**Hand-over after the visit: bench handling arm**

The customer runs small assembly lines, owns its machines and pays for their repairs. People there take flat parts from trays and stand them upright in fixtures all day. They want a five-axis column SCARA arm to do it, tipping included. We expect to build 200 a year. It is a mid-priced product: cost matters, but so does a quick repair.

- **Load:** 2 kg, tool included.
- **Reach:** 480 mm from the first turning joint with the wrist pointing outward, over a fan of 80° to each side of straight ahead.
- **Height:** with the tool pointing down, its mounting face must work from 50 mm below the bench top, beyond the bench's edge, to 150 mm above it.
- **Tipping:** from flat to upright, either way.
- **Pace:** one part in 6 s. That covers a swing across the whole fan and back, 100 mm down and up at each end, and 1 s for gripping.
- **Repeatability:** ±0.2 mm at the tool.
- **Bench:** four M6 threads, 124 mm apart across and 97 mm front to back. For trials the arm must also clamp to the bench's edge without drilling.
- **Headroom:** the guard's roof is 850 mm above the bench.
- **Mass:** 25 kg at most, for carrying.
- **Supply:** single-phase 220 V, 1.4 kW for the motors. The control cabinet stands apart, and the arm must unplug from it. It may stand unplugged for a year without losing its position.
- **Power failure:** neither the arm nor the part may drop.
- **Surroundings:** dry and indoors, with light dust, two shifts a day.
- **Upkeep:** their own fitter greases it without opening it, and changes a motor on the bench.

## Design

**What the arm has to carry**

Stretched out with 2 kg, the masses and their distances from the shoulder are roughly:

- load: 2 kg at 0.55 m
- wrist and tool bracket: 1.8 kg at 0.48 m
- link two with its drive: 1.8 kg at 0.41 m
- link one with two drives: 5.8 kg at 0.115 m

That is 3.4 kg m, or 33 N m of gravity moment, and about 1.5 kg m² of inertia. With the carriage, the lift moves about 13.6 kg.

**Layout**

1. **The whole arm rides on the lift.** An articulated arm with a level shoulder would hold 33 N m all day, above the 25 N m rating of the reducer chosen below. With upright joints the bearings carry that moment and the motors only accelerate. A lifting spindle at the arm's end would put 200 mm of stroke and its motor where mass costs most.

2. **Links of 230 and 220 mm.** The tool's centre lies 99 mm out from the yaw axis, so reach is 450 + 99 = 549 mm. Links of 200 and 190 mm would just reach 480 mm, but the wrist could then turn only about 22° from outward there. These allow 67°.

3. **Motors sit on their joints.** Moving the elbow drive (2.3 kg) back to the column would save 2.3 × 0.23² = 0.12 kg m², 8% of the inertia. That does not pay for a belt.

**A column that must not twist**

4. **Closed box extrusion, 6063-T6, 110 mm wide.** It has I = 27 cm⁴ and J = 34 cm⁴. An open channel with 4 mm walls has about 0.5 cm⁴ in twist. At the top of the stroke 2 kg sinks the tool by about 0.14 mm: 12.5 N m × 0.32 m / EI, times 0.64 m.

5. **Ball screw, 16 × 10, with a 400 W motor.** 1.27 N m × 2π × 0.88 / 0.01 m = 700 N, against 133 N of weight. A belt on a 40 mm pulley would need 2.7 N m just to hold, hence a reducer. The screw can run back, so the motor has a brake.

6. **Carriage with a tunnel.** The screw's upper bearings hang in a cartridge that reaches 59 mm into the carriage at the top. The tunnel lets it pass and gives 250 mm of travel. Without it 191 mm would remain, short of the 200 mm asked.

7. **Ends of travel.** Each switch opens 8 mm before its buffer. From 250 mm/s the lift stops in 1 mm (4 ms) plus 0.25² / (2 × 8) = 3.9 mm.

**Four joints without backlash**

8. **Strain-wave reducers, 50:1, with their own crossed-roller bearings.** A planetary gear with 3 arcmin of play would move the tool 0.48 mm at 549 mm.

| Joint | Motor × 50 | Reducer rated / peak | Need |
|---|---|---|---|
| Shoulder, elbow (size 20) | 63.5 N m | 25 / 56 N m | 25 N m reaches 180°/s in about 0.2 s, arm stretched |
| Yaw, tilt (size 14) | 16 N m | 5.4 / 18 N m | tilt holds 2 kg at 96 mm: 1.9 N m, or 3.8 N m with its centre 100 mm beyond the tool face |

The shoulder's bearing sees 33 N m × 17.8 / 9.8, or about 60 N m, when the lift stops at 8 m/s²; 91 N m is allowed in running. A ringing arm may raise it to about 84 N m, which is to be tested. The tilt has a brake. The upright joints need none.

9. **Flat links in 6061-T6.** Link one is 25 mm thick and holds both large housings. Link two is 15 mm thick, with a window that saves 0.32 kg and lets the elbow's cables through. The wrist is two 10 mm plates screwed at a right angle.

10. **Tool bracket in 4 mm stainless 304, bent once.** Its two bars are 12 mm wide. At 160 N across the leg the weakest section, 35 mm from the axis, sees 160 × 61 / 64.7 = 151 MPa, against a yield of 205 MPa. That is for a load centred at the tool face. Centred 100 mm beyond it, the load makes the bars yield at 205 × 64.7 / 161 = 82 N. The hardest stop's force there is to be worked out; if it is higher, the bracket must be thicker or the stop slower.

11. **Pins that do not fight each other.** In most joints the second pin is a diamond or sits in a slot, so hole distances may scatter. The three upright outputs are the exception: each has a round pin beside its bush, at a distance that must be held closely.

**Cables across four moving joints**

12. **Free loops outside the arm.** The motors stand on the joint axes, so nothing can pass through them. Eight cables run in a 20 mm sleeve from the box to the carriage, then in a hoop to link one. Four go on under the elbow in a 13 mm sleeve. The last two lie as a spiral on a 180 mm tray above the wrist. Stays of 3 mm sheet grip each sleeve.

13. **One 72-pole connector** in a box on the column. Its cell keeps the encoders counting: 1.2 Ah / (5 × 10 µA) = 24,000 h.

**Making 200 a year**

- Links, plates, carriage and box: milled from 6061 plate or block. They are mostly flat, and casting tools would not pay.
- Column body and cover: extruded, sawn and drilled; the body's rail grooves and ends are milled.
- Adapters, bushes, cartridge and ring nut: turned.
- Base, stays, lid and tool bracket: cut by laser, and bent where needed.
- Gasket and tray: cut from sheet. Cable clips: milled acetal.
- Bought: motors, reducers, screw, rails, bearings, coupling, switches, connector, and two C-clamps that hold the base for trials.

**Assembly and service**

1. Screw the rails into the column and run the blocks on.
2. Hang the ball nut loosely in the carriage, then screw the carriage to the blocks.
3. Fit the top plate, cartridge and bearings. Tighten the nut with the carriage at the top, and the bottom plate with it at the bottom, so both follow the screw.
4. Clamp the coupling's lower hub through the column's back, fit the motor, then clamp the upper hub. Fit the cover and base.
5. Add switches and box, then bracket, link one, link two, wrist and tool bracket.
6. Lay the cables, close the saddles and lid, and set the turning joints' zero with pins, the lift's at its upper switch.

A needle through the top plate greases the guides at the top of the stroke; a nipple on the wing feeds the nut. A large motor lifts out with four screws; for the lift's, the arm must first be propped and the coupling's upper hub unclamped. A small one comes out with its adapter, after twelve screws, six from each side. The tilt's brake leaves with its motor, so let the tool hang down first.

For trials two C-clamps, 120 mm apart, hold one side of the base to a bench top 30 to 45 mm thick. Screwed up with 10 N m, each presses with about 4 kN, 28 mm in from the base's edge. Together they bear 8 kN × 0.028 m = 224 N m of tipping, twice the 110 N m that a power cut may bring. The hardest stop twists the base with 56 N m + 127 N × 0.1 m = 69 N m. That is 69 / 0.12 + 127 / 2 = 640 N at each clamp, which takes a friction of 0.16. One vice with 66 mm jaws would have to press with about 25 kN for that.

**Check against the brief**

| Target | Verdict |
|---|---|
| 2 kg | to be tested; the sums above cover lift, shoulder, tilt and, for a load at the tool face, the tool bracket |
| Reach 480 mm, ±80° | met: 549 mm, ±90° |
| −50 to +150 mm | met: −64 to +170 mm between the limit switches |
| Flat to upright, either way | met: ±100° from hanging |
| 6 s a part | met by calculation: lifts 1.9 s, swings 2.2 s, grip 1 s, total 5.1 s; whether 0.9 s is enough for settling is to be tested |
| ±0.2 mm | to be tested |
| Bench threads, edge clamp | threads met: holes 124 × 97 mm apart; the two edge clamps hold by calculation, at a friction of 0.16. Whether the customer's bench top gives that is to be tested: if they slip, the stretched arm tips over |
| 850 mm headroom | met: the hoop can rise to about 740 mm |
| 25 kg | estimated at 19.5 kg, or 20.4 kg with the two edge clamps; to be weighed |
| 220 V, 1.4 kW | met: 3 × 400 + 2 × 100 W |
| A year unplugged | met by calculation: 2.7 years from a fresh cell. Hours with the power off drain it too, so it must be changed before 24,000 − 8,760 = 15,240 of them |
| No drop | met for the arm if the brakes on lift and tilt hold their motors' rated torque, as is usual: 1.27 N m against 0.21, and 0.32 N m against 3.8 / 50 = 0.08. The motor's maker must confirm it; the gripper must keep its own hold on the part |
| Dust, two shifts | to be tested; if dust harms the slide, the column's slits need lips |
| Greasing, motor change | met for greasing and for four of the motors; missed for the lift's, which holds the arm up, so the arm must be propped first. As a prop can be forgotten, the release waits for a lock on the ball screw that must be in before the motor can be loosened. To be worked out are its grip on the screw, against 133 N × 0.01 m / 2π = 0.21 N m, and how it bars the motor's screws and the coupling's upper clamp until it is in |
| Mid price | not costed; quotes for 200 a year are needed before release |

**Trade-offs I accept**

- With the wrist pointing back at the column, reach falls to about 344 mm.
- 25 N m at the shoulder twists the column enough to move the tool about 0.6 mm while it acts, so the arm must settle before it places.
- The column's side slits are 9 mm wide and have no lips.
- The lift's cable loop bends on 47 mm, only 2.4 sleeve diameters. It is the first thing to inspect. The yaw's spiral comes next: at one end of its turn it may open to a radius of about 87 mm, on a tray of 90 mm.
- At ±135° of elbow a level tool bracket may pass the elbow's loop by only about 1 mm. The controller keeps out of that corner.
- The turning joints have no encoders on their outputs.
- The wrist can go 16 mm below the bench top, so over the bench the controller holds it above a floor limit.
- A power cut during a fast descent may put about 110 N m on the shoulder's bearing. That is above its running limit, but half of what it bears at rest. I accept it only if the reducer's maker allows such a shock; otherwise the descent must be slower.

**Where the arm can still overrun**

The turning joints have no hard stops, so a wrong zero or a faulty drive could swing the arm out of its fan, or the tool up into the cable tray, and tear 220 V cables. Before release, all four need stops that bear a hit at full speed; these may cost a few degrees of turn. That need is missed. To be worked out are where each stop stands clear of the cables, how the yaw's finds room beside its spiral, and how far each must give: the stretched arm brings 1.5 × 3.14² / 2 = 7.4 J to the shoulder's, while the motor may still push with 56 N m. The model doesn't have these stops yet, nor the lock on the ball screw.

design.py (build123d, millimetres) builds the pieces and their assembly, and ends with product, the parts list, where each made piece names the folder of its shop programs. Its other words: bodies: what moves as one, the first standing still; joins: how the copies of a body hold; joints: a tree, each at 0 in the pose drawn; stops: copies that meet at the end of a range; couples: gears, screws, belts and cables; cables: drawn only; order: each copy with the way it comes from, and how far; show: about six seconds of the product at work; stands: false if it is held, hung or bolted down; mounted: what a wall, door or bench holds; yearly: how many are made in a year; spec: the ratings, loads, sizes and flows of such a product; drives: what moves each axis; tools: tool points with their payload; unit: two parts of one bought reducer or screw. Part 1 of 3:

FILE: design.py
"""Five-axis column SCARA arm: lift, shoulder, elbow, wrist yaw and wrist tilt."""

import math
from functools import cache
from types import SimpleNamespace as Sizes

from build123d import *


# ---------------------------------------------------------------- shop standards
PITCH = {3: 0.5, 4: 0.7, 5: 0.8, 6: 1.0}
CLEAR = {3: 3.4, 4: 4.5, 5: 5.5, 6: 6.6}
HEAD = {3: 5.5, 4: 7.0, 5: 8.5, 6: 10.0}  # ISO 4762
COUNTERBORE = {3: (6.0, 4.0), 4: (7.5, 4.5), 5: (9.0, 5.5), 6: (10.5, 7.0)}  # diameter, depth
COUNTERSINK = 2.24  # ISO 10642 head, in diameters
DRILL_POINT = 140
EDGE = 0.4  # broken edges
LEAD_IN = 0.5  # mouths of bores
SLIP = 0.03  # comes off a spigot in an H7 bore

# ---------------------------------------------------------------- drives
# Servo frames: 60 mm with pilot 50 and holes on 70; 40 mm with pilot 30 and holes on 46.
FRAME_60 = Sizes(side=60, flange=8, pilot=50, pilot_h=3, circle=70, m=5, holes=(45, 135, 225, 315), corner=34, flute=5.2,
                 shaft=14, shaft_l=30, key=5, case=70, cover=19, stator=52, magnet=28, bearing=(15, 32, 9), socket_z=58, socket_h=(1, 0.5),
                 tie_screw=16, crown=0)
FRAME_40 = Sizes(side=40, flange=5, pilot=30, pilot_h=2.5, circle=46, m=4, holes=(135, 315), corner=22.5, flute=4,
                 shaft=8, shaft_l=25, key=3, case=44, cover=17, stator=34, magnet=18, bearing=(9, 20, 6), socket_z=29, socket_h=(4, 1),
                 tie_screw=0, crown=1.5)
BRAKE_L = 24
TILT_SOCKET_Z = 58  # the tilt motor's power socket stands on its brake, clear of the wrist's top plate
POWER_PLUG, ENCODER_PLUG = (18, 17), (16, 8)  # across, along the motor
PLUG_H, ENCODER_SUNK = 9, 2

# Strain-wave cup units, CSF-2UH pattern, ordered with dowel holes; z = 0 is the seat of the flange, the output face lies at -drop.
SIZE_20 = Sizes(od=93, flange=10, body=72, drop=28, pilot=56, pilot_h=3, ring=82, m=5, output=45, out_ring=32, out_n=8, out_m=6,
                out_depth=9, centre=14, cup=50, cam=(3, 11), hub=(24, 0, 22), grub=(4, 5, 17), cord=1.5,
                rim=20, adapter=20, gland=53, motor=FRAME_60, motor_turn=0, motor_tap=10, pin_circle=38, zero_pin=(42, 45))
SIZE_14 = Sizes(od=73, flange=7, body=56, drop=27, pilot=38, pilot_h=2, ring=65, m=4, output=31, out_ring=23, out_n=6, out_m=4,
                out_depth=8, centre=11, cup=35, cam=(3.5, 8), hub=(16, -2, 12), grub=(3, 4, 0.5), cord=1.0,
                rim=10, adapter=16, gland=33, motor=FRAME_40, motor_turn=-8, motor_tap=9, pin_circle=25, zero_pin=(35, 120))
RATIO = 50
RING_N = 6  # screws from the link, and as many between them from the adapter
HOUSING_PIN_TURN = 90 / RING_N  # midway between two of them
WRIST_CLOCK = 30  # the small drives stand turned by half a pitch
TILT_MOTOR_CLOCK = -90  # on its adapter: the sockets look up
GLAND = Sizes(cord=1.5, w=2, depth=1.2)  # the O-ring under each motor, squeezed by a fifth
HEAD_RELIEF = 76  # the counterbores round a size 20 seat open into it
NOTCH_W, NOTCH_DEPTH = 9.5, 12
BOSS_D = 56
BUSH_SUNK, BUSH_PROUD, BUSH_BORE = 4, 3, 6
CLOCK_PIN = Sizes(d=3, length=8, press=(3, 3), slip=(3, 5.5))  # ISO 2338; one clocks the output of each upright reducer, and one locates the tool bracket
# A diamond pin clocks each reducer's housing, and the tool bracket. It gives 0.08 toward the pilot or round pin and away from it, and its head is shut in
DIAMOND_PIN = Sizes(shank=(2.5, 4), head=(2.95, 5), land=0.8)  # diameter, length
ZERO_D, ZERO_DEPTH = 4, 6  # H7 holes at zero_pin (radius, angle) line up when a joint is straight, for a pin put in from below

# ---------------------------------------------------------------- base and column
BENCH_Z = 79  # the base lies on a bench, which is not drawn; the clamps that hold it for trials reach down to z = 0
BASE_T, BASE_W, BASE_FRONT, BASE_R = 6, 190, 85, 10
BASE_BACK = -55
BENCH_HOLES = [(x, y) for x in (55, -42) for y in (-62, 62)]
COLUMN_H, COLUMN_W, COLUMN_BACK = 400, 110, -30
BASE_TOP, COLUMN_TOP = BENCH_Z + BASE_T, BENCH_Z + COLUMN_H
TOP_T, LIP_T, LIP_FRONT = 12, 5, 33
END_FRONT, NOSE_FRONT, NOSE_W, END_R, NOSE_R = 11, 28.5, 62, 1.5, 4.5
BOTTOM_T = 10
BODY_Z = BASE_TOP + BOTTOM_T
BODY_L = COLUMN_TOP - TOP_T - BODY_Z
WALL_T, WALL_TIP = 4, 3
SPINE_X, SPINE_W = -53, 22  # the body's back is a closed box that rises to this flat (I = 27 cm4, J = 34 cm4)
CHAMBER, CHAMBER_R = [(-42, 21), (-38, 28), (COLUMN_BACK, 28)], 3  # half of the hollow in it
FLOOR_X, RIDGE_X, RAIL_X, RIDGE_Y = -25, -18, -21, 19
RAIL_FREE = 0.3  # each rail lies against the inner wall of its groove
T_SLOT = Sizes(x=-23, mouth=3.4, lip=1.4, w=5.8, depth=4.6)  # for M3 slot nuts
PORTS_TOP = [(-24, -45), (-24, 45), (-46, 0)]
PORTS_BOTTOM = [(x, s * y) for x, y in ((-24, 45), (-24, 23), (-46, 7)) for s in (-1, 1)]  # a front and a rear row
PORT_DEPTH = 16
END_DOWEL, WING_DOWEL, BRACKET_DOWEL, WRIST_DOWEL = (  # ISO 2338; pressed to the floor of one hole, 0.5 short of the other's
    Sizes(d=d, length=length, press=(d, deep), slip=(d, length - deep + 0.5)) for d, length, deep in ((4, 12, 7), (4, 12, 8), (5, 14, 10), (3, 10, 6)))
DOWEL_GIVE = 0.5  # the second dowel of each pair slips into a slot, with this room toward the first and away from it
END_DOWELS = [(-25.5, y) for y in (-34, 34)]  # at the top; the bottom plate is set to the screw and then clamped
FOOT_HOLES = [(x, s * y) for x, y in ((-14, 33), (18, 22)) for s in (-1, 1)]
COVER_FRONT, COVER_FLAT, COVER_KNEE, COVER_EDGE, COVER_T = 31.5, 58, 22.5, 12, 2
COVER_GAP = 1  # it hangs from the top plate over two pins in the base, and stays on in service
COVER_L = COLUMN_TOP - LIP_T - BASE_TOP - COVER_GAP
COVER_PIN = Sizes(d=3, length=10, hole=3.5, depth=6)
COVER_PORTS, COVER_BOSS, COVER_TAP = [(22.5, y) for y in (-42, 42)], 7.6, 12

# ---------------------------------------------------------------- inside the column
STROKE, LIFTED = 250, 45
RAIL = Sizes(y=34, w=15, h=10, length=370, pitch=40, n=9, tap=8.5)  # MGN15
BLOCK = Sizes(w=32, h=16, under=4, length=42, across=25, along=20, thread=4)  # MGN15C
RAIL_HOLES = [(s * RAIL.y, BODY_L / 2 + RAIL.pitch * (k - RAIL.n // 2)) for s in (-1, 1) for k in range(RAIL.n)]
SCREW_D, LEAD, FIXED_D, FLOAT_D = 16, 10, 12, 10
NUT = Sizes(d=28, length=47, flange=48, flats=40, t=10, circle=38)  # 1610 flanged ball nut
FIXED_BEARING, FLOAT_BEARING = (FIXED_D, 28, 8), (FLOAT_D, 22, 6)
CARTRIDGE = Sizes(d=36, way=36.2, bore=31.5, flange=4, sunk=7.5, bottom=-69.5, lip=3, lip_bore=22, thread=30, thread_l=9, relief=2,
                  circle=42.2, window=(-41, -7), window_x=7)
CARTRIDGE_Z = COLUMN_TOP - CARTRIDGE.sunk
SEAT_Z = CARTRIDGE_Z + CARTRIDGE.bottom + CARTRIDGE.lip
LOCK_Z = SEAT_Z + 2 * FIXED_BEARING[2]
RING_NUT = Sizes(h=7, bore=22, nose=27.6, nose_h=1, slot=4, slot_depth=2)
COUPLING = Sizes(d=29, length=24, hub=11, screw=10.3, seat=4, flat=4)  # it stands on the screw's shoulder; each shaft ends at the inner face of its hub
COUPLING_Z = COLUMN_TOP - FRAME_60.shaft_l + COUPLING.hub - COUPLING.length
CLAMPS_Z = (COUPLING.hub / 2, COUPLING.length - COUPLING.hub / 2)
KEY_HOLES, KEY_HOLE_D = [(COUPLING.screw, COUPLING_Z + z - BODY_Z) for z in CLAMPS_Z], 8  # the key reaches the coupling through the column's back
BUFFER_D, BUFFER_H, BUFFER_TAP, BUFFERS = 10, 6, 7.5, [(3, y) for y in (-45, 45)]
# Greasing: a gallery down each side of the carriage feeds two guide blocks. At the top of the stroke a needle reaches
# its nipple through the top plate. A third nipple, on the far wing, feeds the ball nut through its flange.
GALLERY = Sizes(m=8, d=6.8, depth=79, tap=8, nozzle=6)
GALLERIES, GREASE_PORT = [(3, s * RAIL.y) for s in (-1, 1)], 2.5
NUT_WAY = Sizes(m=5, x=8, y=19.5, z=15.5, tap=6, depth=50)
NIPPLE_THREAD = {GALLERY.m: 6, NUT_WAY.m: 4.5}

# ---------------------------------------------------------------- carriage and shoulder
CARRIAGE_L, CARRIAGE_W, WING_T, WING_BACK, WING_FRONT = 110, 136, 11, 4.5, 33
CARRIAGE_Z = BODY_Z + BUFFER_H + LIFTED
BELLY_X, BELLY_W, DECK_X, HUMP_X, HUMP_W = RAIL_X + BLOCK.h, 100, 11, 27, 56
NUT_BOSS_X, NUT_BOSS_W, TUNNEL_Z, TUNNEL_W, TUNNEL_X, TUNNEL_R = -20, 35, 46, 37.4, 19, 6.5
NUT_RECESS, NUT_BORE, NUT_TAP = NUT.flange + 1, 40, 12
NUT_ROOM = NUT.d + 0.5  # the nut floats 0.25 each way until it has found the screw's line
BLOCKS_Z = (NUT.t + 1 + BLOCK.length / 2, CARRIAGE_L - BLOCK.length / 2)
INNER_SEAT, OUTER_SEAT = BELLY_X + 26.5, BELLY_X + 12.5  # M3x30 and M3x16 stay 0.5 off the floor of the blocks' threads
WING_Y = (CARRIAGE_W - WING_T) / 2
WING_HOLES, WING_DOWEL_Z, WING_TAP = (7.5, 22, 55, 88, 102.5), 75, 11
TARGETS, TARGET_TAP = [(61.5, WING_HOLES[k]) for k in (0, -1)], 9  # steel screw heads that the limit switches sense
SIDE_HOLES_X, SIDE_HOLES = 17, (47.5, 62.5)
PLATE_H, PLATE_T, PLATE_COUNTERBORE = 62, 8, (9, 5)
PLATE_Z = CARRIAGE_Z + CARRIAGE_L - PLATE_H
BRACKET_T, NECK_W, FLARE_R, BLEND_R, BRACKET_Z = 24, 76, 10, 20, CARRIAGE_Z + 55
BRACKET_HOLES, BRACKET_DOWELS, BRACKET_TAP = (-33, -11, 11, 33), (-22, 22), 15

# ---------------------------------------------------------------- arm
SHOULDER_X, LINK_1, LINK_2 = 90, 230, 220
LINK_1_T, LINK_2_T, LINK_2_W = 25, 15, 84
LINK_1_SPARE = [(64, -37), (LINK_1 / 2, 37)]
WINDOW_FROM, WINDOW_TO, WINDOW_W, WINDOW_R = 37, 175, 60, 20
LINK_2_SPARE, LINK_2_SPARE_D = (183, -32), 6.5
WRIST_W, WRIST_T, TILT_DROP = 80, 10, 50
WRIST_HOLES, WRIST_TAP, WRIST_LINE = (-30, -10, 10, 30), 12, TILT_DROP - WRIST_T / 2
WRIST_DOWELS = (-20, 20)
WRIST_ACCESS, WRIST_ACCESS_D = (0, SIZE_14.ring / 2), 8  # turned under each of the yaw drive's screws, it lets them out
WRIST_SPARE, WRIST_SPARE_D = (-30, 34), 8  # H7: a pin in it meets the tool bracket's edge 7.2 degrees above level, the tilt's datum
WRIST_BACK = -27  # a flat that frees the tilt motor's plugs and takes the cable clip
TOOL = Sizes(t=4, w=52, reach=96, centre=32, window=(23, 78), window_w=28, hole=12, slot=4.5, circles=(22, 40))
TOOL_BEND_R = 4
TOOL_PIN_HOLES = [d - 0.01 for d in (CLOCK_PIN.d, DIAMOND_PIN.shank[0])]  # P7: they are open to the outside, so the press fit alone holds the round pin
ELBOW, YAW, TILT = -58.5, 7, -3

# ---------------------------------------------------------------- harness
CABLE_D, THIN_D, LEAD_D, EARTH_D, CORE_D, ENTRY_PITCH = 6, 5, 4, 3.5, 1.8, 8  # the 400 W motors' power cables are 6, all other motor cables 5
TRUNK_D, SLEEVE_D = 20, 13  # braided sleeves: round the eight moving cables, and round the wrist's four
SADDLE = Sizes(w=12, wall=1.5, ear=4.5)  # ear: from its wall to a screw, and from there to its end
# Each saddle stands on a stay of sheet. x = 0 is the outside of an angle stay's leg; its saddle's middle lies saddle_z up that leg,
# and it has a pair of threads for each of the slopes at which the cables may cross it.
STAY = Sizes(t=3, bend=4, corner=4, tap=8)
WING_STAY = Sizes(z=88, w=28, foot=24, leg=104, holes=[(WING_BACK - SIDE_HOLES_X, y) for y in (-7, 7)], d=TRUNK_D,
                  inside=True, saddle_z=82, slopes=(10,))  # the shoulder's hoop leans away from the column
WING_STAY_HOLES = [WING_STAY.z + y for _, y in WING_STAY.holes]
HOOP_STAY = Sizes(x=105, z=59, head=(14, 44), stem=(58, 22), holes=(7, 19))  # on link one's far edge; z and holes count from the link's underside
ELBOW_STAY = Sizes(x=(80, 130), w=28, foot=34, leg=40, holes=[(-28, y) for y in (-8, 8)], d=SLEEVE_D,
                   inside=False, saddle_z=23, slopes=(50, 20))  # the elbow's loop leaves link one steeply downward, and rises gently through link two's window
ELBOW_STAY_Y = SLEEVE_D / 2 + SADDLE.wall  # the loop lies on the links' centre lines
LINK_1_STAY_HOLES, LINK_2_STAY_HOLES = ([(x + v, s * (ELBOW_STAY_Y - u)) for u, v in ELBOW_STAY.holes] for x, s in zip(ELBOW_STAY.x, (-1, 1)))
# The tilt motor's two cables, one upon the other, cross the yaw as a spiral that lies on a tray; a slotted clip grips each end.
TRAY = Sizes(d=180, t=1, bore=57, slot=(22, 44), slot_at=(-33, 7))
CLIP = Sizes(w=18, h=20.5, arm=WRIST_T, slot=4.7, wall=2, corner=1.5, screws=(-4.5, 4.5), thread=6, tap=7)
WRIST_CLIP = Sizes(at=-5, reach=11, screw=16)  # on the wrist's back; reach: from there to the slot's middle
LINK_CLIP = Sizes(at=206, reach=30, screw=30)  # on link two's far edge
# The box lies on the column's far side; its x runs backward from front, its y upward from z, and its lid faces away from the column.
BOX = Sizes(front=-3, z=BENCH_Z + 195, w=60, h=160, depth=52, boot=(88, 25), rib=(7, 12), wall=3, back=9, heel=6, floor=5, r=4.5, corner=12, inside_r=6.5,
            boss=6.5, boss_y=96, lid=2, tap=7)
BOOT_TOP = BOX.boot[1] + BOX.boot[0] - BOX.w
GASKET = Sizes(w=3, t=2, seat=3.5, depth=1.4)  # closed-cell foam, squeezed by 30% when the lid lies on its pads
RIM_Z = BOX.depth - GASKET.depth
BOX_LINE = T_SLOT.x - 1  # the box's threads stand behind the slot's middle, so that they pass well under the rail's seat
BOX_FIXINGS, EARTH = [(BOX.front - BOX_LINE, y) for y in (35, 72)], (BOX.front - BOX_LINE, 116)
BOX_HOLES, BOX_TAP = [*BOX_FIXINGS, EARTH], 12.5
LID_HOLES = [(BOX.r, BOX.r), (BOX.wall + 0.5, BOX.boss_y), (BOX.r, BOX.h - BOX.r), (BOX.w - BOX.r, BOX.h + 2), (BOX.w - 3, BOOT_TOP + 16), (BOX.boot[0] - BOX.r, 21)]
LID_STUD = Sizes(at=(30, 16), length=12)
CONNECTOR = Sizes(insert=(34, 81, 22), flange=(43, 113, 4), collar=(43, 93, 29), holes=(32, 103), tap=8, y=114, z=24)  # bulkhead housing, size 16B
CONNECTOR_HOLES = [(a * CONNECTOR.holes[0] / 2, b * CONNECTOR.holes[1] / 2) for a in (-1, 1) for b in (-1, 1)]
ENTRY_Z = [BOX.depth - 6.5 - ENTRY_PITCH * k for k in (4, 3, 2, 1, 0)]
# x, z and diameter: the carriage's earth wire and the lower switch's lead, the arm's power cables, and three pairs of thin cables
LOWER_ENTRY = Sizes(x=65, y=BOX.wall / 2, w=20, depth=43, holes=[(s * ENTRY_PITCH / 2, z, d) for z, pair in zip(
    ENTRY_Z, [(EARTH_D, LEAD_D), (CABLE_D, CABLE_D), *[(THIN_D, THIN_D)] * 3]) for s, d in zip((-1, 1), pair)])
UPPER_ENTRY = Sizes(x=31, y=BOX.h - BOX.wall / 2, w=12, depth=28, holes=[(0, z, d) for z, d in zip(ENTRY_Z[2:], (CABLE_D, THIN_D, LEAD_D))])
CLAMP_AT, CLAMP_FOOT = (LOWER_ENTRY.x, 18), 3
CLAMP_HOLES = [(CLAMP_AT[0], CLAMP_AT[1] + s * 8.5) for s in (-1, 1)]
CELL = Sizes(d=14.5, length=25, at=(32, 18), ears=20)  # ER14250
CELL_HOLES = [(CELL.at[0] + s * CELL.ears, CELL.at[1]) for s in (-1, 1)]
SWITCH = Sizes(side=18, length=34, holes=11, seat=16, sense=5)  # it opens when a target's centre comes within sense of its axis
OVERRUN = 8  # from there to the buffer; each switch can be slid 7 either way
SWITCHES_Z = (CARRIAGE_Z - LIFTED + TARGETS[0][1] + OVERRUN - SWITCH.sense, CARRIAGE_Z - LIFTED + STROKE + TARGETS[1][1] - OVERRUN + SWITCH.sense)

# ---------------------------------------------------------------- edge clamps, for a bench top of 30 to 45; x and y are the places of their screws
EDGE_CLAMP = Sizes(x=(-46, 74), y=-67, w=16, tip=9, throat=33, back=20, jaw=16, gap=57, foot=18, bench=30, screw=12, pad=(30, 6), head=(19, 8))

UP = (Align.CENTER, Align.CENTER, Align.MIN)
DOWN = (Align.CENTER, Align.CENTER, Align.MAX)


def circle_of(d, n, start=0.0):
    """n places on a circle."""
    return [(d / 2 * math.cos(math.radians(start + 360 * k / n)), d / 2 * math.sin(math.radians(start + 360 * k / n))) for k in range(n)]


def link_ring(unit, turn=0.0):
    return circle_of(unit.ring, RING_N, turn)


def adapter_ring(unit):
    return circle_of(unit.ring, RING_N, 180 / RING_N)


def output_ring(unit):
    return circle_of(unit.out_ring, unit.out_n, 180 / unit.out_n)


def housing_pin(unit, x=0.0, turn=0.0):
    return [(x + u, v) for u, v in circle_of(unit.ring, 1, turn + HOUSING_PIN_TURN)]


def output_pins(unit):
    return circle_of(unit.pin_circle, 2)


def zero_hole(unit, x=0.0):
    return [(x + u, v) for u, v in circle_of(2 * unit.zero_pin[0], 1, unit.zero_pin[1])]


def motor_holes(frame, turn=0.0):
    return [circle_of(frame.circle, 1, a + turn)[0] for a in frame.holes]


def adapter_motor_holes(unit):
    return circle_of(unit.motor.circle, 4, 45 + unit.motor_turn)


NUT_HOLES = circle_of(NUT.circle, 4, 45)
CARTRIDGE_HOLES = circle_of(CARTRIDGE.circle, 4)
INNER_HOLES, OUTER_HOLES = ([(s * (RAIL.y + way * BLOCK.across / 2), z + e * BLOCK.along / 2) for s in (-1, 1) for z in BLOCKS_Z for e in (-1, 1)] for way in (-1, 1))
PLATE_HOLES = [(s * WING_Y, CARRIAGE_Z + WING_HOLES[k] - PLATE_Z) for s in (-1, 1) for k in (2, 4)]
PLATE_DOWELS = [(s * WING_Y, CARRIAGE_Z + WING_DOWEL_Z - PLATE_Z) for s in (-1, 1)]
BRACKET_LINE = BRACKET_Z + BRACKET_T / 2 - PLATE_Z
BRACKET_FOOT = WING_FRONT + PLATE_T - SHOULDER_X
COLUMN_BOX_HOLES = [(BOX.front - x, BOX.z + y - BODY_Z) for x, y in BOX_HOLES]


def facing(origin, way):
    """A place whose z points along way: holes go in, and screws point, against it."""
    return Plane(origin, z_dir=way).location


def turned(angle, x=0.0, y=0.0, z=0.0):
    return Location((x, y, z), (0, 0, angle))


def on(z, points):
    """Places on an upper face."""
    return [Location((x, y, z)) for x, y in points]


def under(z, points):
    """Places on a lower face."""
    return [Location((x, y, z), (180, 0, 0)) for x, y in points]


def mirrored(half):
    """An outline from its half on +y."""
    return half + [(x, -y) for x, y in reversed(half)]


# ---------------------------------------------------------------- features
class Revolved(BasePartObject):
    """A profile of (radius, z) turned about z."""

    def __init__(self, profile, mode=Mode.ADD):
        points = [p for k, p in enumerate(profile) if p != profile[k - 1]]
        super().__init__(Solid.revolve(Face(Wire.make_polygon([(r, 0, z) for r, z in points])), 360, Axis.Z), mode=mode)


def drill_end(d, depth):
    return [(d / 2, -depth), (0, -depth - d / 2 / math.tan(math.radians(DRILL_POINT / 2)))]


def tapped(m, depth):
    """A blind thread, drilled three pitches deeper."""
    core = m - PITCH[m]
    Revolved([(0, 0), (m / 2, 0), (m / 2, -depth), (core / 2, -depth), *drill_end(core, depth + 3 * PITCH[m])], Mode.SUBTRACT)


def grease_way(m, d, thread, depth):
    """A passage whose mouth is tapped for a nipple."""
    Revolved([(0, 0), (m / 2, 0), (m / 2, -thread), (d / 2, -thread), *drill_end(d, depth)], Mode.SUBTRACT)


def reamed(d, depth):
    """A blind H7 dowel hole, drilled 0.2 under and 1 deeper."""
    Revolved([(0, 0), (d / 2, 0), (d / 2, -depth), (d / 2 - 0.1, -depth), *drill_end(d - 0.2, depth + 1)], Mode.SUBTRACT)


def hole_and_slot(pin, places):
    """For a pair of dowels: a reamed hole locates the piece, and a slot that points at it, H8 across, clocks it."""
    (hole, slot), (d, depth) = places, pin.slip
    with Locations(hole):
        reamed(d, depth)
    with BuildSketch(Plane(slot.position, x_dir=slot.position - hole.position, z_dir=Plane(slot).z_dir)) as mouth:
        SlotCenterToCenter(2 * DOWEL_GIVE, d)
    extrude(mouth.sketch, -depth, mode=Mode.SUBTRACT)


def drilled(d, depth):
    Cylinder(d / 2, depth, align=DOWN, mode=Mode.SUBTRACT)


def bored(d, depth):
    """An H7 seat with its lead-in."""
    Revolved([(0, 0), (d / 2 + LEAD_IN, 0), (d / 2, -LEAD_IN), (d / 2, -depth), (0, -depth)], Mode.SUBTRACT)


def counterbored(m, depth, sizes=None):
    d, sunk = sizes or COUNTERBORE[m]
    Revolved([(0, 0), (d / 2, 0), (d / 2, -sunk), (CLEAR[m] / 2, -sunk), (CLEAR[m] / 2, -depth), (0, -depth)], Mode.SUBTRACT)


def countersunk(m, depth):
    r = COUNTERSINK * m / 2
    Revolved([(0, 0), (r, 0), (CLEAR[m] / 2, CLEAR[m] / 2 - r), (CLEAR[m] / 2, -depth), (0, -depth)], Mode.SUBTRACT)


def rims(part):
    """The edges of the top and bottom faces."""
    levels = part.faces().filter_by(Plane.XY).group_by(Axis.Z)
    return levels[0].edges() + levels[-1].edges()


# ---------------------------------------------------------------- made: base and column
def base_outline():
    with BuildSketch() as outline:
        with Locations(((BASE_FRONT + BASE_BACK) / 2, 0)):
            RectangleRounded(BASE_FRONT - BASE_BACK, BASE_W, BASE_R)
    return outline.sketch


def make_base_plate():
    with BuildPart() as plate:
        extrude(base_outline(), BASE_T)
        with Locations(on(BASE_T, BENCH_HOLES)):
            drilled(CLEAR[6], BASE_T)
        with Locations(under(0, FOOT_HOLES)):
            countersunk(6, BASE_T)
        with Locations(on(BASE_T, COVER_PORTS)):
            drilled(COVER_PIN.d, BASE_T)  # reamed H7
    return plate.part


BACK_HALF = [(SPINE_X, SPINE_W / 2), (COLUMN_BACK, COLUMN_W / 2)]


def body_section(seat_stock=0.0):
    """The column's extrusion; the rail grooves come from the die with stock on them."""
    side, slot, groove = COLUMN_W / 2, T_SLOT, (RAIL.w + RAIL_FREE) / 2 - seat_stock
    half = [*BACK_HALF, (slot.x - slot.mouth / 2, side), (slot.x - slot.mouth / 2, side - slot.lip), (slot.x - slot.w / 2, side - slot.lip),
            (slot.x - slot.w / 2, side - slot.depth), (slot.x + slot.w / 2, side - slot.depth), (slot.x + slot.w / 2, side - slot.lip),
            (slot.x + slot.mouth / 2, side - slot.lip), (slot.x + slot.mouth / 2, side), (WALL_TIP - 2, side), (WALL_TIP, side - 1.5),
            (WALL_TIP, side - WALL_T), (RIDGE_X, side - WALL_T), (RIDGE_X, RIDGE_Y), (FLOOR_X, RIDGE_Y - 1)]
    with BuildSketch() as section:
        Polygon(*reversed(mirrored(half)), align=None)
        fillet(section.vertices(), EDGE)
        with Locations([(RAIL_X + seat_stock, s * (RAIL.y + RAIL_FREE / 2)) for s in (-1, 1)]):
            Rectangle(RAIL.h, 2 * groove, align=(Align.MIN, Align.CENTER), mode=Mode.SUBTRACT)
        with BuildSketch(mode=Mode.SUBTRACT) as chamber:
            Polygon(*reversed(mirrored(CHAMBER)), align=None)
            fillet(chamber.vertices(), CHAMBER_R)
    return section.sketch


def make_column_body():
    with BuildPart() as body:
        extrude(body_section(), BODY_L, dir=(0, 0, 1))
        with Locations([facing((RAIL_X, y, z), (1, 0, 0)) for y, z in RAIL_HOLES]):
            tapped(3, RAIL.tap)
        with Locations([facing((x, COLUMN_W / 2, z), (0, 1, 0)) for x, z in COLUMN_BOX_HOLES]):
            drilled(CLEAR[4], T_SLOT.depth)
            tapped(4, BOX_TAP)
        with Locations([facing((FLOOR_X, y, z), (1, 0, 0)) for y, z in KEY_HOLES]):
            drilled(KEY_HOLE_D, FLOOR_X - SPINE_X)
        with Locations(on(BODY_L, PORTS_TOP) + under(0, PORTS_BOTTOM)):
            tapped(5, PORT_DEPTH)
        with Locations(on(BODY_L, END_DOWELS)):
            reamed(*END_DOWEL.press)
    return body.part


def cover_section():
    """The cover's extrusion, with a screw port behind each slope."""
    side, t = COLUMN_W / 2, COVER_T
    slope = math.atan2(COVER_FRONT - COVER_KNEE, side - COVER_FLAT / 2)
    outer = [(COVER_FRONT, COVER_FLAT / 2), (COVER_KNEE, side), (COVER_EDGE, side)]
    inner = [(COVER_EDGE, side - t), (COVER_KNEE - t * math.tan(math.pi / 4 - slope / 2), side - t), (COVER_FRONT - t, COVER_FLAT / 2 - t * math.tan(slope / 2))]
    with BuildSketch() as section:
        Polygon(*mirrored(outer + inner), align=None)
        fillet(section.vertices(), 0.8)
        with Locations(COVER_PORTS):
            Circle(COVER_BOSS / 2)
        fillet([v for v in section.vertices() if any(math.dist((v.X, v.Y), port) < COVER_BOSS / 2 + 0.01 for port in COVER_PORTS)], 1.5)
        with Locations(COVER_PORTS):
            Circle((4 - PITCH[4]) / 2, mode=Mode.SUBTRACT)
    return section.sketch


def make_column_cover():
    with BuildPart() as cover:
        extrude(cover_section(), COVER_L, dir=(0, 0, 1))
        with Locations(on(COVER_L, COVER_PORTS)):
            drilled(4, COVER_TAP)
        with Locations(under(0, COVER_PORTS)):
            drilled(COVER_PIN.hole, COVER_PIN.depth)
    return cover.part


def end_outline():
    """Both end plates: they follow the body's back and sides, with a nose inside the cover."""
    half = [(NOSE_FRONT, NOSE_W / 2), (END_FRONT, NOSE_W / 2), (END_FRONT, COLUMN_W / 2), *reversed(BACK_HALF)]
    with BuildSketch() as outline:
        Polygon(*mirrored(half), align=None)
        nose = [v for v in outline.vertices() if abs(abs(v.Y) - NOSE_W / 2) < 0.01]
        fillet([v for v in outline.vertices() if v not in nose], END_R)
        fillet([v for v in outline.vertices() if abs(abs(v.Y) - NOSE_W / 2) < 0.01], NOSE_R)
    return outline.sketch


def make_bottom_plate():
    with BuildPart() as plate:
        extrude(end_outline(), BOTTOM_T)
        with Locations((0, 0, BOTTOM_T)):
            bored(FLOAT_BEARING[1], BOTTOM_T)  # floating seat of a 6900
        with Locations(under(0, PORTS_BOTTOM)):
            counterbored(5, BOTTOM_T)
        with Locations(on(BOTTOM_T, FOOT_HOLES)):
            drilled(6, BOTTOM_T)
        with Locations(on(BOTTOM_T, BUFFERS)):
            drilled(4, BOTTOM_T)
    return plate.part


def make_top_plate():
    with BuildPart() as plate:
        extrude(end_outline(), TOP_T - LIP_T)
        with BuildSketch(Plane.XY.offset(TOP_T - LIP_T)):
            Polygon(*mirrored([(LIP_FRONT, COLUMN_W / 2), *reversed(BACK_HALF)]), align=None)
            fillet(vertices(), END_R)
        extrude(amount=LIP_T)
        with Locations((0, 0, TOP_T)):
            bored(FRAME_60.pilot, CARTRIDGE.sunk)  # centres the cartridge and the motor's 50 pilot
            drilled(CARTRIDGE.way, TOP_T)
        with Locations(on(TOP_T, CARTRIDGE_HOLES)):
            drilled(3, TOP_T)
        with Locations(on(TOP_T, motor_holes(FRAME_60))):
            drilled(FRAME_60.m, TOP_T)
        with Locations(on(TOP_T, PORTS_TOP)):
            counterbored(5, TOP_T)
        with Locations(on(TOP_T, COVER_PORTS)):
            countersunk(4, LIP_T)
        with Locations(on(TOP_T, GALLERIES)):
            drilled(GALLERY.nozzle, TOP_T)
        with Locations(under(0, BUFFERS)):
            tapped(4, BUFFER_TAP)
        hole_and_slot(END_DOWEL, under(0, END_DOWELS))
    return plate.part


def cartridge_profile():
    """Outside and inside, each from the flange down; z = 0 is the flange's seat."""
    c, e = CARTRIDGE, LEAD_IN
    rim, seat = (FRAME_60.pilot - SLIP) / 2, FIXED_BEARING[1] / 2
    floor = c.bottom + c.lip
    step = floor + 2 * FIXED_BEARING[2] - e
    outside = [(rim, c.flange), (rim, e), (rim - e, 0), (c.d / 2, 0), (c.d / 2, c.bottom + 1), (c.d / 2 - 1, c.bottom)]
    inside = [(c.bore / 2 + e, c.flange), (c.bore / 2, c.flange - e), (c.bore / 2, step + c.thread_l + 0.75), (c.thread / 2, step + c.thread_l),
              (c.thread / 2, step + c.relief), (c.thread / 2 + 0.2, step + c.relief), (c.thread / 2 + 0.2, step), (seat + 0.3, step), (seat, step - 0.3),
              (seat, floor), (c.lip_bore / 2, floor), (c.lip_bore / 2, c.bottom)]
    return outside, inside


def make_bearing_cartridge():
    c = CARTRIDGE
    outside, inside = cartridge_profile()
    with BuildPart() as cartridge:
        Revolved(outside + inside[::-1])  # H7 seat of two 7001, M30x1 for the ring nut
        with Locations(on(c.flange, CARTRIDGE_HOLES)):
            countersunk(3, c.flange)
        with Locations((c.window_x, 0, c.window[0])):  # the key reaches the coupling here
            Box(c.d, c.d, c.window[1] - c.window[0], align=(Align.MIN, Align.CENTER, Align.MIN), mode=Mode.SUBTRACT)
    return cartridge.part


def ring_nut_profile():
    n, r = RING_NUT, CARTRIDGE.thread / 2
    return [(n.nose / 2, 0), (n.nose / 2, n.nose_h), (r, n.nose_h + r - n.nose / 2), (r, n.h - 0.7), (r - 0.7, n.h)]


def make_ring_nut():
    n = RING_NUT
    with BuildPart() as nut:
        Revolved([(n.bore / 2, 0), *ring_nut_profile(), (n.bore / 2, n.h)])
        with Locations((0, 0, n.h)):
            Box(2 * CARTRIDGE.thread, n.slot, n.slot_depth, align=DOWN, mode=Mode.SUBTRACT)
    return nut.part


# ---------------------------------------------------------------- made: carriage and arm
def make_carriage():
    side = CARRIAGE_W / 2
    half = [(HUMP_X, HUMP_W / 2), (DECK_X, HUMP_W / 2), (DECK_X, side - WING_T), (WING_FRONT, side - WING_T), (WING_FRONT, side),
            (WING_BACK, side), (WING_BACK, BELLY_W / 2), (BELLY_X, BELLY_W / 2)]
    with BuildPart() as carriage:
        with BuildSketch():
            Polygon(*mirrored(half), align=None)
        extrude(amount=CARRIAGE_L)
        with Locations((NUT_BOSS_X, 0, NUT.t)):
            Box(BELLY_X - NUT_BOSS_X, NUT_BOSS_W, TUNNEL_Z - NUT.t, align=(Align.MIN, Align.CENTER, Align.MIN))
        with BuildSketch(Plane.YZ.offset(BELLY_X)):  # the tunnel passes over the bearing cartridge
            with Locations((0, TUNNEL_Z)):
                RectangleRounded(TUNNEL_W, CARRIAGE_L, TUNNEL_R, align=(Align.CENTER, Align.MIN))
        extrude(amount=TUNNEL_X - BELLY_X, mode=Mode.SUBTRACT)
        with Locations(under(0, [(0, 0)])):
            drilled(NUT_RECESS, NUT.t)
        with Locations(under(NUT.t, [(0, 0)])):
            drilled(NUT_ROOM, NUT_BORE)
        with Locations(under(NUT.t, NUT_HOLES)):
            tapped(5, NUT_TAP)
        for top, seat, holes in ((HUMP_X, INNER_SEAT, INNER_HOLES), (DECK_X, OUTER_SEAT, OUTER_HOLES)):
            with Locations([facing((top, y, z), (1, 0, 0)) for y, z in holes]):
                counterbored(3, top - BELLY_X, (COUNTERBORE[3][0], top - seat))
        with Locations([facing((WING_BACK, y, z), (-1, 0, 0)) for y, z in TARGETS]):
            tapped(5, TARGET_TAP)
            Cone(0, COUNTERSINK * 5 / 2, COUNTERSINK * 5 / 2, align=DOWN, mode=Mode.SUBTRACT)
        for s in (-1, 1):
            with Locations([facing((WING_FRONT, s * WING_Y, z), (1, 0, 0)) for z in WING_HOLES]):
                tapped(5, WING_TAP)
            with Locations(facing((WING_FRONT, s * WING_Y, WING_DOWEL_Z), (1, 0, 0))):
                reamed(*WING_DOWEL.press)
            with Locations([facing((SIDE_HOLES_X, s * side, z), (0, s, 0)) for z in SIDE_HOLES]):
                drilled(4, WING_T)
        with Locations([facing((SIDE_HOLES_X, side, z), (0, 1, 0)) for z in WING_STAY_HOLES]):
            drilled(4, WING_T)
        with Locations(on(CARRIAGE_L, GALLERIES)):
            grease_way(GALLERY.m, GALLERY.d, GALLERY.tap, GALLERY.depth)
        with Locations([facing((BELLY_X, y, z), (-1, 0, 0)) for _, y in GALLERIES for z in BLOCKS_Z]):
            drilled(GREASE_PORT, GALLERIES[0][0] - BELLY_X)
        with Locations(facing((NUT_WAY.x, side, NUT_WAY.z), (0, 1, 0))):
            grease_way(NUT_WAY.m, NUT_WAY.m - PITCH[NUT_WAY.m], NUT_WAY.tap, NUT_WAY.depth)
        with Locations(under(NUT.t, [(NUT_WAY.x, NUT_WAY.y)])):
            drilled(GREASE_PORT, NUT_WAY.z - NUT.t)
    return carriage.part


def make_carriage_plate():
    """Lies on its back; y runs up the column."""
    with BuildPart() as plate:
        Box(CARRIAGE_W, PLATE_H, PLATE_T, align=(Align.CENTER, Align.MIN, Align.MIN))
        chamfer(rims(plate.part), EDGE)
        with Locations(on(PLATE_T, PLATE_HOLES)):
            counterbored(5, PLATE_T, PLATE_COUNTERBORE)
        with Locations(under(0, [(x, BRACKET_LINE) for x in BRACKET_HOLES])):
            countersunk(6, PLATE_T)
        hole_and_slot(BRACKET_DOWEL, on(PLATE_T, [(x, BRACKET_LINE) for x in BRACKET_DOWELS]))
        hole_and_slot(WING_DOWEL, under(0, PLATE_DOWELS))
    return plate.part


def output_seat(unit, t):
    """Where a reducer's output is bolted onto a plate: the bush's seat and the clocking pin above, the screws and the zero pin from below."""
    with Locations((0, 0, t)):
        bored(unit.centre, BUSH_SUNK)
    with Locations(on(t, output_pins(unit)[:1])):
        reamed(*CLOCK_PIN.press)
    with Locations(on(t, zero_hole(unit))):
        drilled(ZERO_D, t)  # reamed H7
    with Locations(under(0, output_ring(unit))):
        counterbored(unit.out_m, t)


def housing_seat(unit, t, x=0.0, turn=0.0):
    """Where a reducer's housing stands in a plate."""
    with Locations((x, 0, t)):
        bored(unit.body, t)
    with Locations(on(t, housing_pin(unit, x, turn))):
        reamed(*DIAMOND_PIN.shank)
    with Locations(under(0, [(x + u, v) for u, v in link_ring(unit, turn)])):
        counterbored(unit.m, t)


def make_shoulder_bracket():
    foot, neck, land = BRACKET_FOOT, NECK_W / 2, 1
    with BuildPart() as bracket:
        with BuildSketch() as outline:
            Circle(SIZE_20.od / 2)
            Rectangle(-foot, NECK_W, align=(Align.MAX, Align.CENTER))
            fillet([v for v in outline.vertices() if foot + land < v.X < 0 and abs(abs(v.Y) - neck) < 0.01], BLEND_R)
            with Locations((foot, 0)):
                Rectangle(land, NECK_W + 2 * (FLARE_R + land), align=(Align.MIN, Align.CENTER))
            fillet([v for v in outline.vertices() if abs(v.X - foot - land) < 0.01 and abs(abs(v.Y) - neck) < 0.01], FLARE_R)
        extrude(amount=BRACKET_T)
        output_seat(SIZE_20, BRACKET_T)
        with Locations([facing((foot, y, BRACKET_T / 2), (-1, 0, 0)) for y in BRACKET_HOLES]):
            tapped(6, BRACKET_TAP)
        with Locations([facing((foot, y, BRACKET_T / 2), (-1, 0, 0)) for y in BRACKET_DOWELS]):
            reamed(*BRACKET_DOWEL.press)
    return bracket.part


def make_link_one():
    with BuildPart() as link:
        with BuildSketch():
            with Locations((LINK_1 / 2, 0)):
                SlotCenterToCenter(LINK_1, SIZE_20.od)
        extrude(amount=LINK_1_T)
        chamfer(rims(link.part), EDGE)
        for x in (0, LINK_1):
            housing_seat(SIZE_20, LINK_1_T, x)
        with Locations(under(0, [(0, 0), (LINK_1, 0)])):
            drilled(HEAD_RELIEF, COUNTERBORE[SIZE_20.m][1])
        with Locations(under(0, zero_hole(SIZE_20) + zero_hole(SIZE_20, LINK_1))):
            reamed(ZERO_D, ZERO_DEPTH)
        with Locations(on(LINK_1_T, LINK_1_SPARE) + under(0, LINK_1_STAY_HOLES) + [facing((HOOP_STAY.x, SIZE_20.od / 2, z), (0, 1, 0)) for z in HOOP_STAY.holes]):
            tapped(4, STAY.tap)
    return link.part


def make_link_two():
    with BuildPart() as link:
        with BuildSketch():
            with Locations((LINK_2 / 2, 0)):
                SlotCenterToCenter(LINK_2, LINK_2_W)
            with Locations(((WINDOW_FROM + WINDOW_TO) / 2, 0)):
                RectangleRounded(WINDOW_TO - WINDOW_FROM, WINDOW_W, WINDOW_R, mode=Mode.SUBTRACT)
        extrude(amount=LINK_2_T)
        chamfer(rims(link.part), EDGE)
        output_seat(SIZE_20, LINK_2_T)
        housing_seat(SIZE_14, LINK_2_T, LINK_2, WRIST_CLOCK)
        with Locations(on(LINK_2_T, [LINK_2_SPARE])):
            drilled(LINK_2_SPARE_D, LINK_2_T)
        with Locations(under(0, zero_hole(SIZE_14, LINK_2))):
            reamed(ZERO_D, ZERO_DEPTH)
        with Locations(on(LINK_2_T, LINK_2_STAY_HOLES)):
            tapped(4, STAY.tap)
        with Locations([facing((LINK_CLIP.at + x, LINK_2_W / 2, CLIP.arm / 2), (0, 1, 0)) for x in CLIP.screws]):
            tapped(3, CLIP.tap)
    return link.part


def make_wrist_top():
    with BuildPart() as plate:
        with BuildSketch():
            Circle(WRIST_W / 2)
            Rectangle(WRIST_W / 2, WRIST_W, align=(Align.MIN, Align.CENTER))
            with Locations((WRIST_BACK, 0)):
                Rectangle(WRIST_W, WRIST_W, align=(Align.MAX, Align.CENTER), mode=Mode.SUBTRACT)
        extrude(amount=WRIST_T)
        output_seat(SIZE_14, WRIST_T)
        with Locations(on(WRIST_T, [WRIST_ACCESS])):
            drilled(WRIST_ACCESS_D, WRIST_T)
        with Locations([facing((WRIST_W / 2, y, WRIST_T / 2), (1, 0, 0)) for y in WRIST_HOLES]):
            tapped(4, WRIST_TAP)
        with Locations([facing((WRIST_W / 2, y, WRIST_T / 2), (1, 0, 0)) for y in WRIST_DOWELS]):
            reamed(*WRIST_DOWEL.press)
        with Locations([facing((WRIST_BACK, WRIST_CLIP.at + y, CLIP.arm / 2), (-1, 0, 0)) for y in CLIP.screws]):
            tapped(3, CLIP.tap)
    return plate.part


def make_wrist_front():
    """Lies on its front face; y runs up."""
    with BuildPart() as plate:
        with BuildSketch():
            Circle(WRIST_W / 2)
            Rectangle(WRIST_W, TILT_DROP, align=(Align.CENTER, Align.MIN))
        extrude(amount=WRIST_T)
        housing_seat(SIZE_14, WRIST_T, 0, WRIST_CLOCK)
        with Locations(under(0, [(x, WRIST_LINE) for x in WRIST_HOLES])):
            counterbored(4, WRIST_T)
        hole_and_slot(WRIST_DOWEL, on(WRIST_T, [(x, WRIST_LINE) for x in WRIST_DOWELS]))
        with Locations(on(WRIST_T, [WRIST_SPARE])):
            drilled(WRIST_SPARE_D, WRIST_T)  # reamed H7
    return plate.part


def tool_leg(length):
    """The leg on the tilt axis, up to length."""
    with BuildSketch() as leg:
        Circle(TOOL.w / 2)
        Rectangle(length, TOOL.w, align=(Align.MIN, Align.CENTER))
        with Locations((sum(TOOL.window) / 2, 0)):
            SlotOverall(TOOL.window[1] - TOOL.window[0], TOOL.window_w, mode=Mode.SUBTRACT)
        Circle(SIZE_14.centre / 2, mode=Mode.SUBTRACT)
        with Locations(output_ring(SIZE_14)):
            Circle(CLEAR[4] / 2, mode=Mode.SUBTRACT)
    return leg.sketch


def tool_face():
    """The slotted leg, about its centre hole; the bend lies toward -x."""
    inner, outer = (d / 2 for d in TOOL.circles)
    with BuildSketch() as face:
        Circle(TOOL.w / 2)
        Rectangle(TOOL.w, TOOL.w, align=(Align.MAX, Align.CENTER), mode=Mode.SUBTRACT)
        Rectangle(TOOL.centre - TOOL.t - TOOL_BEND_R, TOOL.w, align=(Align.MAX, Align.CENTER))
        Circle(TOOL.hole / 2, mode=Mode.SUBTRACT)
        with PolarLocations((inner + outer) / 2, 4, 45):
            SlotCenterToCenter(outer - inner, TOOL.slot, mode=Mode.SUBTRACT)
    return face.sketch

def make_tool_bracket():
    """Its two bars (W = 64 mm3, yield 205 MPa) bear 180 N across the leg: the yaw's peak torque gives 130 N, its hardest stop with 2 kg 160 N."""
    outer = TOOL.t + TOOL_BEND_R
    start = TOOL.reach - outer
    with BuildPart() as bracket:
        extrude(tool_leg(start), TOOL.t)
        with BuildSketch(Plane.YZ.offset(start)):
            Rectangle(TOOL.w, TOOL.t, align=(Align.CENTER, Align.MIN))
        revolve(axis=Axis((start, 0, outer), (0, -1, 0)), revolution_arc=90)
        extrude(Plane((TOOL.reach, 0, TOOL.centre), x_dir=(0, 0, 1), z_dir=(-1, 0, 0)) * tool_face(), TOOL.t)
        for place, d in zip(on(TOOL.t, output_pins(SIZE_14)), TOOL_PIN_HOLES):
            with Locations(place):
                drilled(d, TOOL.t)  # reamed P7
    return bracket.part


def adapter_profile(unit):
    """Outside and inside, each from the reducer's side up. The step at the pilot squeezes the O-ring by a quarter."""
    r, e = unit.od / 2, EDGE
    outside = [(r - e, 0), (r, e), (r, unit.rim - e), (r - e, unit.rim)]
    if unit.adapter > unit.rim:
        outside += [(BOSS_D / 2, unit.rim), (BOSS_D / 2, unit.adapter - e), (BOSS_D / 2 - e, unit.adapter)]
    pilot, bore, gland, room = unit.pilot / 2, unit.motor.pilot / 2, 0.76 * unit.cord, unit.pilot_h + 0.5
    inside = [(pilot + 1.4 * unit.cord, 0), (pilot + 1.4 * unit.cord, gland), (pilot + 0.3, gland), (pilot, gland + 0.3), (pilot, room),
              (bore, room), (bore, unit.adapter - LEAD_IN), (bore + LEAD_IN, unit.adapter)]
    return outside, inside


def motor_adapter(unit):
    outside, inside = adapter_profile(unit)
    with BuildPart() as adapter:
        Revolved(outside + inside[::-1])
        with Locations(on(unit.rim, link_ring(unit))):
            drilled(unit.m, unit.rim)
        with Locations(on(unit.rim, adapter_ring(unit))):
            drilled(CLEAR[unit.m], unit.rim)
        with Locations(on(unit.adapter, adapter_motor_holes(unit))):
            tapped(unit.motor.m, unit.motor_tap)
        with BuildSketch(Plane.XY.offset(unit.adapter)):
            Circle(unit.gland / 2 + GLAND.w)
            Circle(unit.gland / 2, mode=Mode.SUBTRACT)
        extrude(amount=-GLAND.depth, mode=Mode.SUBTRACT)
        if unit.adapter == unit.rim:  # the heads lie in counterbores that open to the rim
            with BuildSketch(Plane.XY.offset(unit.rim)):
                with PolarLocations(unit.ring / 2 + NOTCH_W / 2, RING_N, 180 / RING_N):
                    SlotCenterToCenter(NOTCH_W, NOTCH_W)
            extrude(amount=-NOTCH_DEPTH, mode=Mode.SUBTRACT)
    return adapter.part


def make_arm_adapter():
    return motor_adapter(SIZE_20)


def make_wrist_adapter():
    return motor_adapter(SIZE_14)


def bush_profile(unit):
    r, h = (unit.centre - SLIP) / 2, BUSH_SUNK + BUSH_PROUD
    return [(r - LEAD_IN, 0), (r, LEAD_IN), (r, h - LEAD_IN), (r - LEAD_IN, h)]


def centring_bush(unit):
    with BuildPart() as bush:
        Revolved([(BUSH_BORE / 2, 0), *bush_profile(unit), (BUSH_BORE / 2, BUSH_SUNK + BUSH_PROUD)])
    return bush.part


def make_arm_bush():
    return centring_bush(SIZE_20)


def make_wrist_bush():
    return centring_bush(SIZE_14)


def box_outline():
    """A boot at the bottom brings the moving cables out far enough back for a wide loop. The top leaves room for the upper switch,
    but for a rib that carries the connector's flange."""
    (flat, rise), crest = BOX.rib, BOX.h + BOX.rib[1]
    with BuildSketch() as outline:
        Polygon((0, 0), (BOX.boot[0], 0), BOX.boot, (BOX.w, BOOT_TOP), (BOX.w, crest), (BOX.w - flat, crest), (BOX.w - flat - rise, BOX.h), (0, BOX.h), align=None)
        fillet([v for v in outline.vertices() if v.Y in (BOX.boot[1], BOOT_TOP, BOX.h) and v.X > 0], 2 * BOX.r)
        fillet([v for v in outline.vertices() if (v.X, v.Y) in ((0, 0), (BOX.boot[0], 0), (BOX.w, crest), (BOX.w - flat, crest), (0, BOX.h))], BOX.r)
    return outline.sketch


def box_room():
    """It gives way to each of the lid's screws, which stand outside the gasket."""
    t, c, boss, top, back, heel = BOX.wall, BOX.corner, BOX.boss, BOX.h - BOX.wall, BOX.w - BOX.back, BOX.boot[0] - BOX.heel
    slope, knee = sum(BOX.boot) - 1.5 * t, heel - BOX.r
    with BuildSketch() as room:
        Polygon((t, t + c), (t + c, t), (heel, t), (heel, t + 10), (knee, t + 10 + BOX.r), (knee, slope - knee), (back, slope - back), (back, top), (t + c, top), (t, top - c),
                (t, BOX.boss_y + 3 + boss), (t + boss, BOX.boss_y + 3), (t + boss, BOX.boss_y - 3), (t, BOX.boss_y - 3 - boss), align=None)
        fillet(room.vertices(), BOX.inside_r)
    return room.sketch


def box_rim(width):
    """A band round the room."""
    with BuildSketch() as rim:
        add(box_room())
        offset(amount=width)
        add(box_room(), mode=Mode.SUBTRACT)
    return rim.sketch


ON_BOX_BACK = Plane((BOX.w, CONNECTOR.y, CONNECTOR.z), x_dir=(0, 0, -1), z_dir=(1, 0, 0)).location
CUTOUT = (CONNECTOR.insert[0] + 1, CONNECTOR.insert[1] + 1, 4)


def make_connector_box():
    """The connector's wires have 33 of room behind its insert."""
    with BuildPart() as box:
        extrude(box_outline(), BOX.depth)
        extrude(Plane.XY.offset(BOX.floor) * box_room(), BOX.depth, mode=Mode.SUBTRACT)
        extrude(Plane.XY.offset(RIM_Z) * box_rim(GASKET.seat), GASKET.depth, mode=Mode.SUBTRACT)
        for entry in (LOWER_ENTRY, UPPER_ENTRY):
            with Locations((entry.x, entry.y, BOX.depth)):
                Box(entry.w, 2 * BOX.wall, entry.depth, align=DOWN, mode=Mode.SUBTRACT)
        with BuildSketch(ON_BOX_BACK):
            RectangleRounded(*CUTOUT)
        extrude(amount=-BOX.back - BOX.inside_r, mode=Mode.SUBTRACT)
        with Locations([ON_BOX_BACK * place for place in on(0, CONNECTOR_HOLES)]):
            tapped(4, CONNECTOR.tap)
        with Locations(on(BOX.floor, BOX_HOLES)):
            drilled(CLEAR[4], BOX.floor)
        for m, holes in ((4, CLAMP_HOLES), (3, CELL_HOLES)):
            with Locations(on(BOX.floor, holes)):
                drilled(m, BOX.floor)
        with Locations(on(BOX.depth, LID_HOLES)):
            tapped(3, BOX.tap)
    return box.part


def lid_outline():
    with BuildSketch() as outline:
        add(box_outline())
        with Locations(LID_HOLES):
            Circle(CLEAR[3] / 2, mode=Mode.SUBTRACT)
    return outline.sketch


def make_box_lid():
    """Its earth stud is pressed in after anodising, in a spot that is masked bare."""
    with BuildPart() as lid:
        extrude(lid_outline(), BOX.lid)
        with Locations(on(BOX.lid, [LID_STUD.at])):
            drilled(4, BOX.lid)
    return lid.part


def make_lid_gasket():
    with BuildPart() as gasket:
        extrude(box_rim(GASKET.w), GASKET.t)
    return gasket.part


# ---------------------------------------------------------------- made: what guides the harness
def saddle_holes(d):
    return [(0, s * (d / 2 + SADDLE.wall + SADDLE.ear)) for s in (-1, 1)]


def saddle_seats(stay):
    """Where a saddle lies on an angle stay's leg, for each slope; x runs along the cables."""
    face, out = (-STAY.t, -1) if stay.inside else (0, 1)
    return [Plane((face, 0, stay.saddle_z), x_dir=(0, math.cos(a), math.sin(a)), z_dir=(out, 0, 0)).location for a in map(math.radians, stay.slopes)]


def saddle_threads(stay):
    return [seat * place for seat in saddle_seats(stay) for place in on(0, saddle_holes(stay.d))]


def stay_flap(length, w):
    """From x = 0 to an end with round corners."""
    with BuildSketch() as flap:
        Rectangle(length, w, align=(Align.MIN, Align.CENTER))
        fillet(flap.vertices().group_by(Axis.X)[-1], STAY.corner)
    return flap.sketch


def angle_stay(stay):
    outer = STAY.t + STAY.bend
    with BuildPart() as angle:
        extrude(turned(180, -outer) * stay_flap(stay.foot - outer, stay.w), STAY.t)
        with BuildSketch(Plane.YZ.offset(-outer)):
            Rectangle(stay.w, STAY.t, align=(Align.CENTER, Align.MIN))
        revolve(axis=Axis((-outer, 0, outer), (0, -1, 0)), revolution_arc=90)
        extrude(Plane((0, 0, outer), x_dir=(0, 0, 1), z_dir=(-1, 0, 0)) * stay_flap(stay.leg - outer, stay.w), STAY.t)
        with Locations(on(STAY.t, stay.holes)):
            drilled(CLEAR[4], STAY.t)
        with Locations(saddle_threads(stay)):
            drilled(4, STAY.t)
    return angle.part


def make_wing_stay():
    return angle_stay(WING_STAY)


def make_elbow_stay():
    return angle_stay(ELBOW_STAY)


HOOP_STAY_HOLES = [(HOOP_STAY.z - z, 0) for z in HOOP_STAY.holes]


def hoop_stay_outline():
    """About its saddle; x runs down."""
    with BuildSketch() as outline:
        Rectangle(*HOOP_STAY.head)
        Rectangle(*HOOP_STAY.stem, align=(Align.MIN, Align.CENTER))
        fillet(outline.vertices(), STAY.corner)
        with Locations(HOOP_STAY_HOLES):
            Circle(CLEAR[4] / 2, mode=Mode.SUBTRACT)
    return outline.sketch


def make_hoop_stay():
    with BuildPart() as stay:
        extrude(hoop_stay_outline(), STAY.t)
        with Locations(on(STAY.t, saddle_holes(TRUNK_D))):
            drilled(4, STAY.t)
    return stay.part


def tray_outline():
    """The wrist clip and the cables pass through its slot; the zero pin and the key for the yaw drive's screws each have their hole."""
    with BuildSketch() as outline:
        Circle(TRAY.d / 2)
        Circle(TRAY.bore / 2, mode=Mode.SUBTRACT)
        with Locations(TRAY.slot_at):
            RectangleRounded(*TRAY.slot, 2, mode=Mode.SUBTRACT)
        with Locations(zero_hole(SIZE_14)):
            Circle(ZERO_D / 2 + 0.5, mode=Mode.SUBTRACT)
        with Locations((0, WRIST_ACCESS[1] - WRIST_ACCESS_D / 2)):
            SlotCenterToCenter(WRIST_ACCESS_D, WRIST_ACCESS_D, rotation=90, mode=Mode.SUBTRACT)
    return outline.sketch


def make_cable_tray():
    """It keeps the spiral off the wrist's corners, is clear so that the cables can be inspected, and springs aside when knocked."""
    with BuildPart() as tray:
        extrude(tray_outline(), TRAY.t)
    return tray.part


CLIP_FORK, CLIP_FLOOR = CLIP.slot + 2 * CLIP.wall, CLIP.arm + TRAY.t


def clip_screws(clip):
    return [facing((x, clip.screw - CLIP.thread, CLIP.arm / 2), (0, 1, 0)) for x in CLIP.screws]


def spiral_clip(clip):
    """y = 0 is the face that it is screwed to. Its slot squeezes the two cables by 0.3."""
    end = clip.reach + CLIP_FORK / 2
    with BuildPart() as block:
        with BuildSketch() as outline:
            Rectangle(CLIP.w, end, align=(Align.CENTER, Align.MIN))
            fillet(outline.vertices().group_by(Axis.Y)[-1], CLIP.corner)
        extrude(amount=CLIP.h)
        with Locations((0, 0, CLIP.arm)):
            Box(CLIP.w, end - CLIP_FORK, CLIP.h, align=(Align.CENTER, Align.MIN, Align.MIN), mode=Mode.SUBTRACT)
        with Locations((0, clip.reach, CLIP_FLOOR)):
            Box(CLIP.w, CLIP.slot, CLIP.h, align=UP, mode=Mode.SUBTRACT)
        with Locations([facing((x, end, CLIP.arm / 2), (0, 1, 0)) for x in CLIP.screws]):
            counterbored(3, end, (COUNTERBORE[3][0], end - clip.screw + CLIP.thread))
    return block.part


def make_wrist_clip():
    return spiral_clip(WRIST_CLIP)


def make_link_clip():
    return spiral_clip(LINK_CLIP)


# ---------------------------------------------------------------- bought: fasteners
KEY_AF = {3: 2.5, 4: 3, 5: 4, 6: 5}


def hex_socket(z, across, depth):
    with BuildPart(mode=Mode.PRIVATE) as socket:
        with BuildSketch(Plane.XY.offset(z)):
            RegularPolygon(across / 2, 6, major_radius=False)
        extrude(amount=-depth)
    return socket.part


def shank(m, length):
    return [(0, -length), (0.38 * m, -length), (m / 2, 0.12 * m - length)]


@cache
def cap_screw(m, length):
    r = HEAD[m] / 2
    with BuildPart() as screw:
        Revolved([*shank(m, length), (m / 2, 0), (r, 0), (r, 0.9 * m), (0.9 * r, m), (0, m)])
        add(hex_socket(m, KEY_AF[m], 0.55 * m), mode=Mode.SUBTRACT)
    return screw.part


@cache
def button_screw(m, length):
    r = 0.95 * m
    with BuildPart() as screw:
        Revolved([*shank(m, length), (m / 2, 0), (r, 0), (r, 0.08 * m), (0.9 * r, 0.22 * m), (0.4 * r, 0.55 * m), (0, 0.55 * m)])
        add(hex_socket(0.55 * m, 0.6 * m, 0.4 * m), mode=Mode.SUBTRACT)
    return screw.part


@cache
def sunk_screw(m, length):
    r = COUNTERSINK * m / 2
    with BuildPart() as screw:
        Revolved([*shank(m, length), (m / 2, m / 2 - r), (r, 0), (0, 0)])
        add(hex_socket(0, 0.65 * m, 0.44 * m), mode=Mode.SUBTRACT)
    return screw.part


@cache
def set_screw(m, length):
    with BuildPart() as screw:
        Revolved([*shank(m, length), (m / 2, 0), (0, 0)])
        add(hex_socket(0, m / 2, 0.39 * length), mode=Mode.SUBTRACT)
    return screw.part
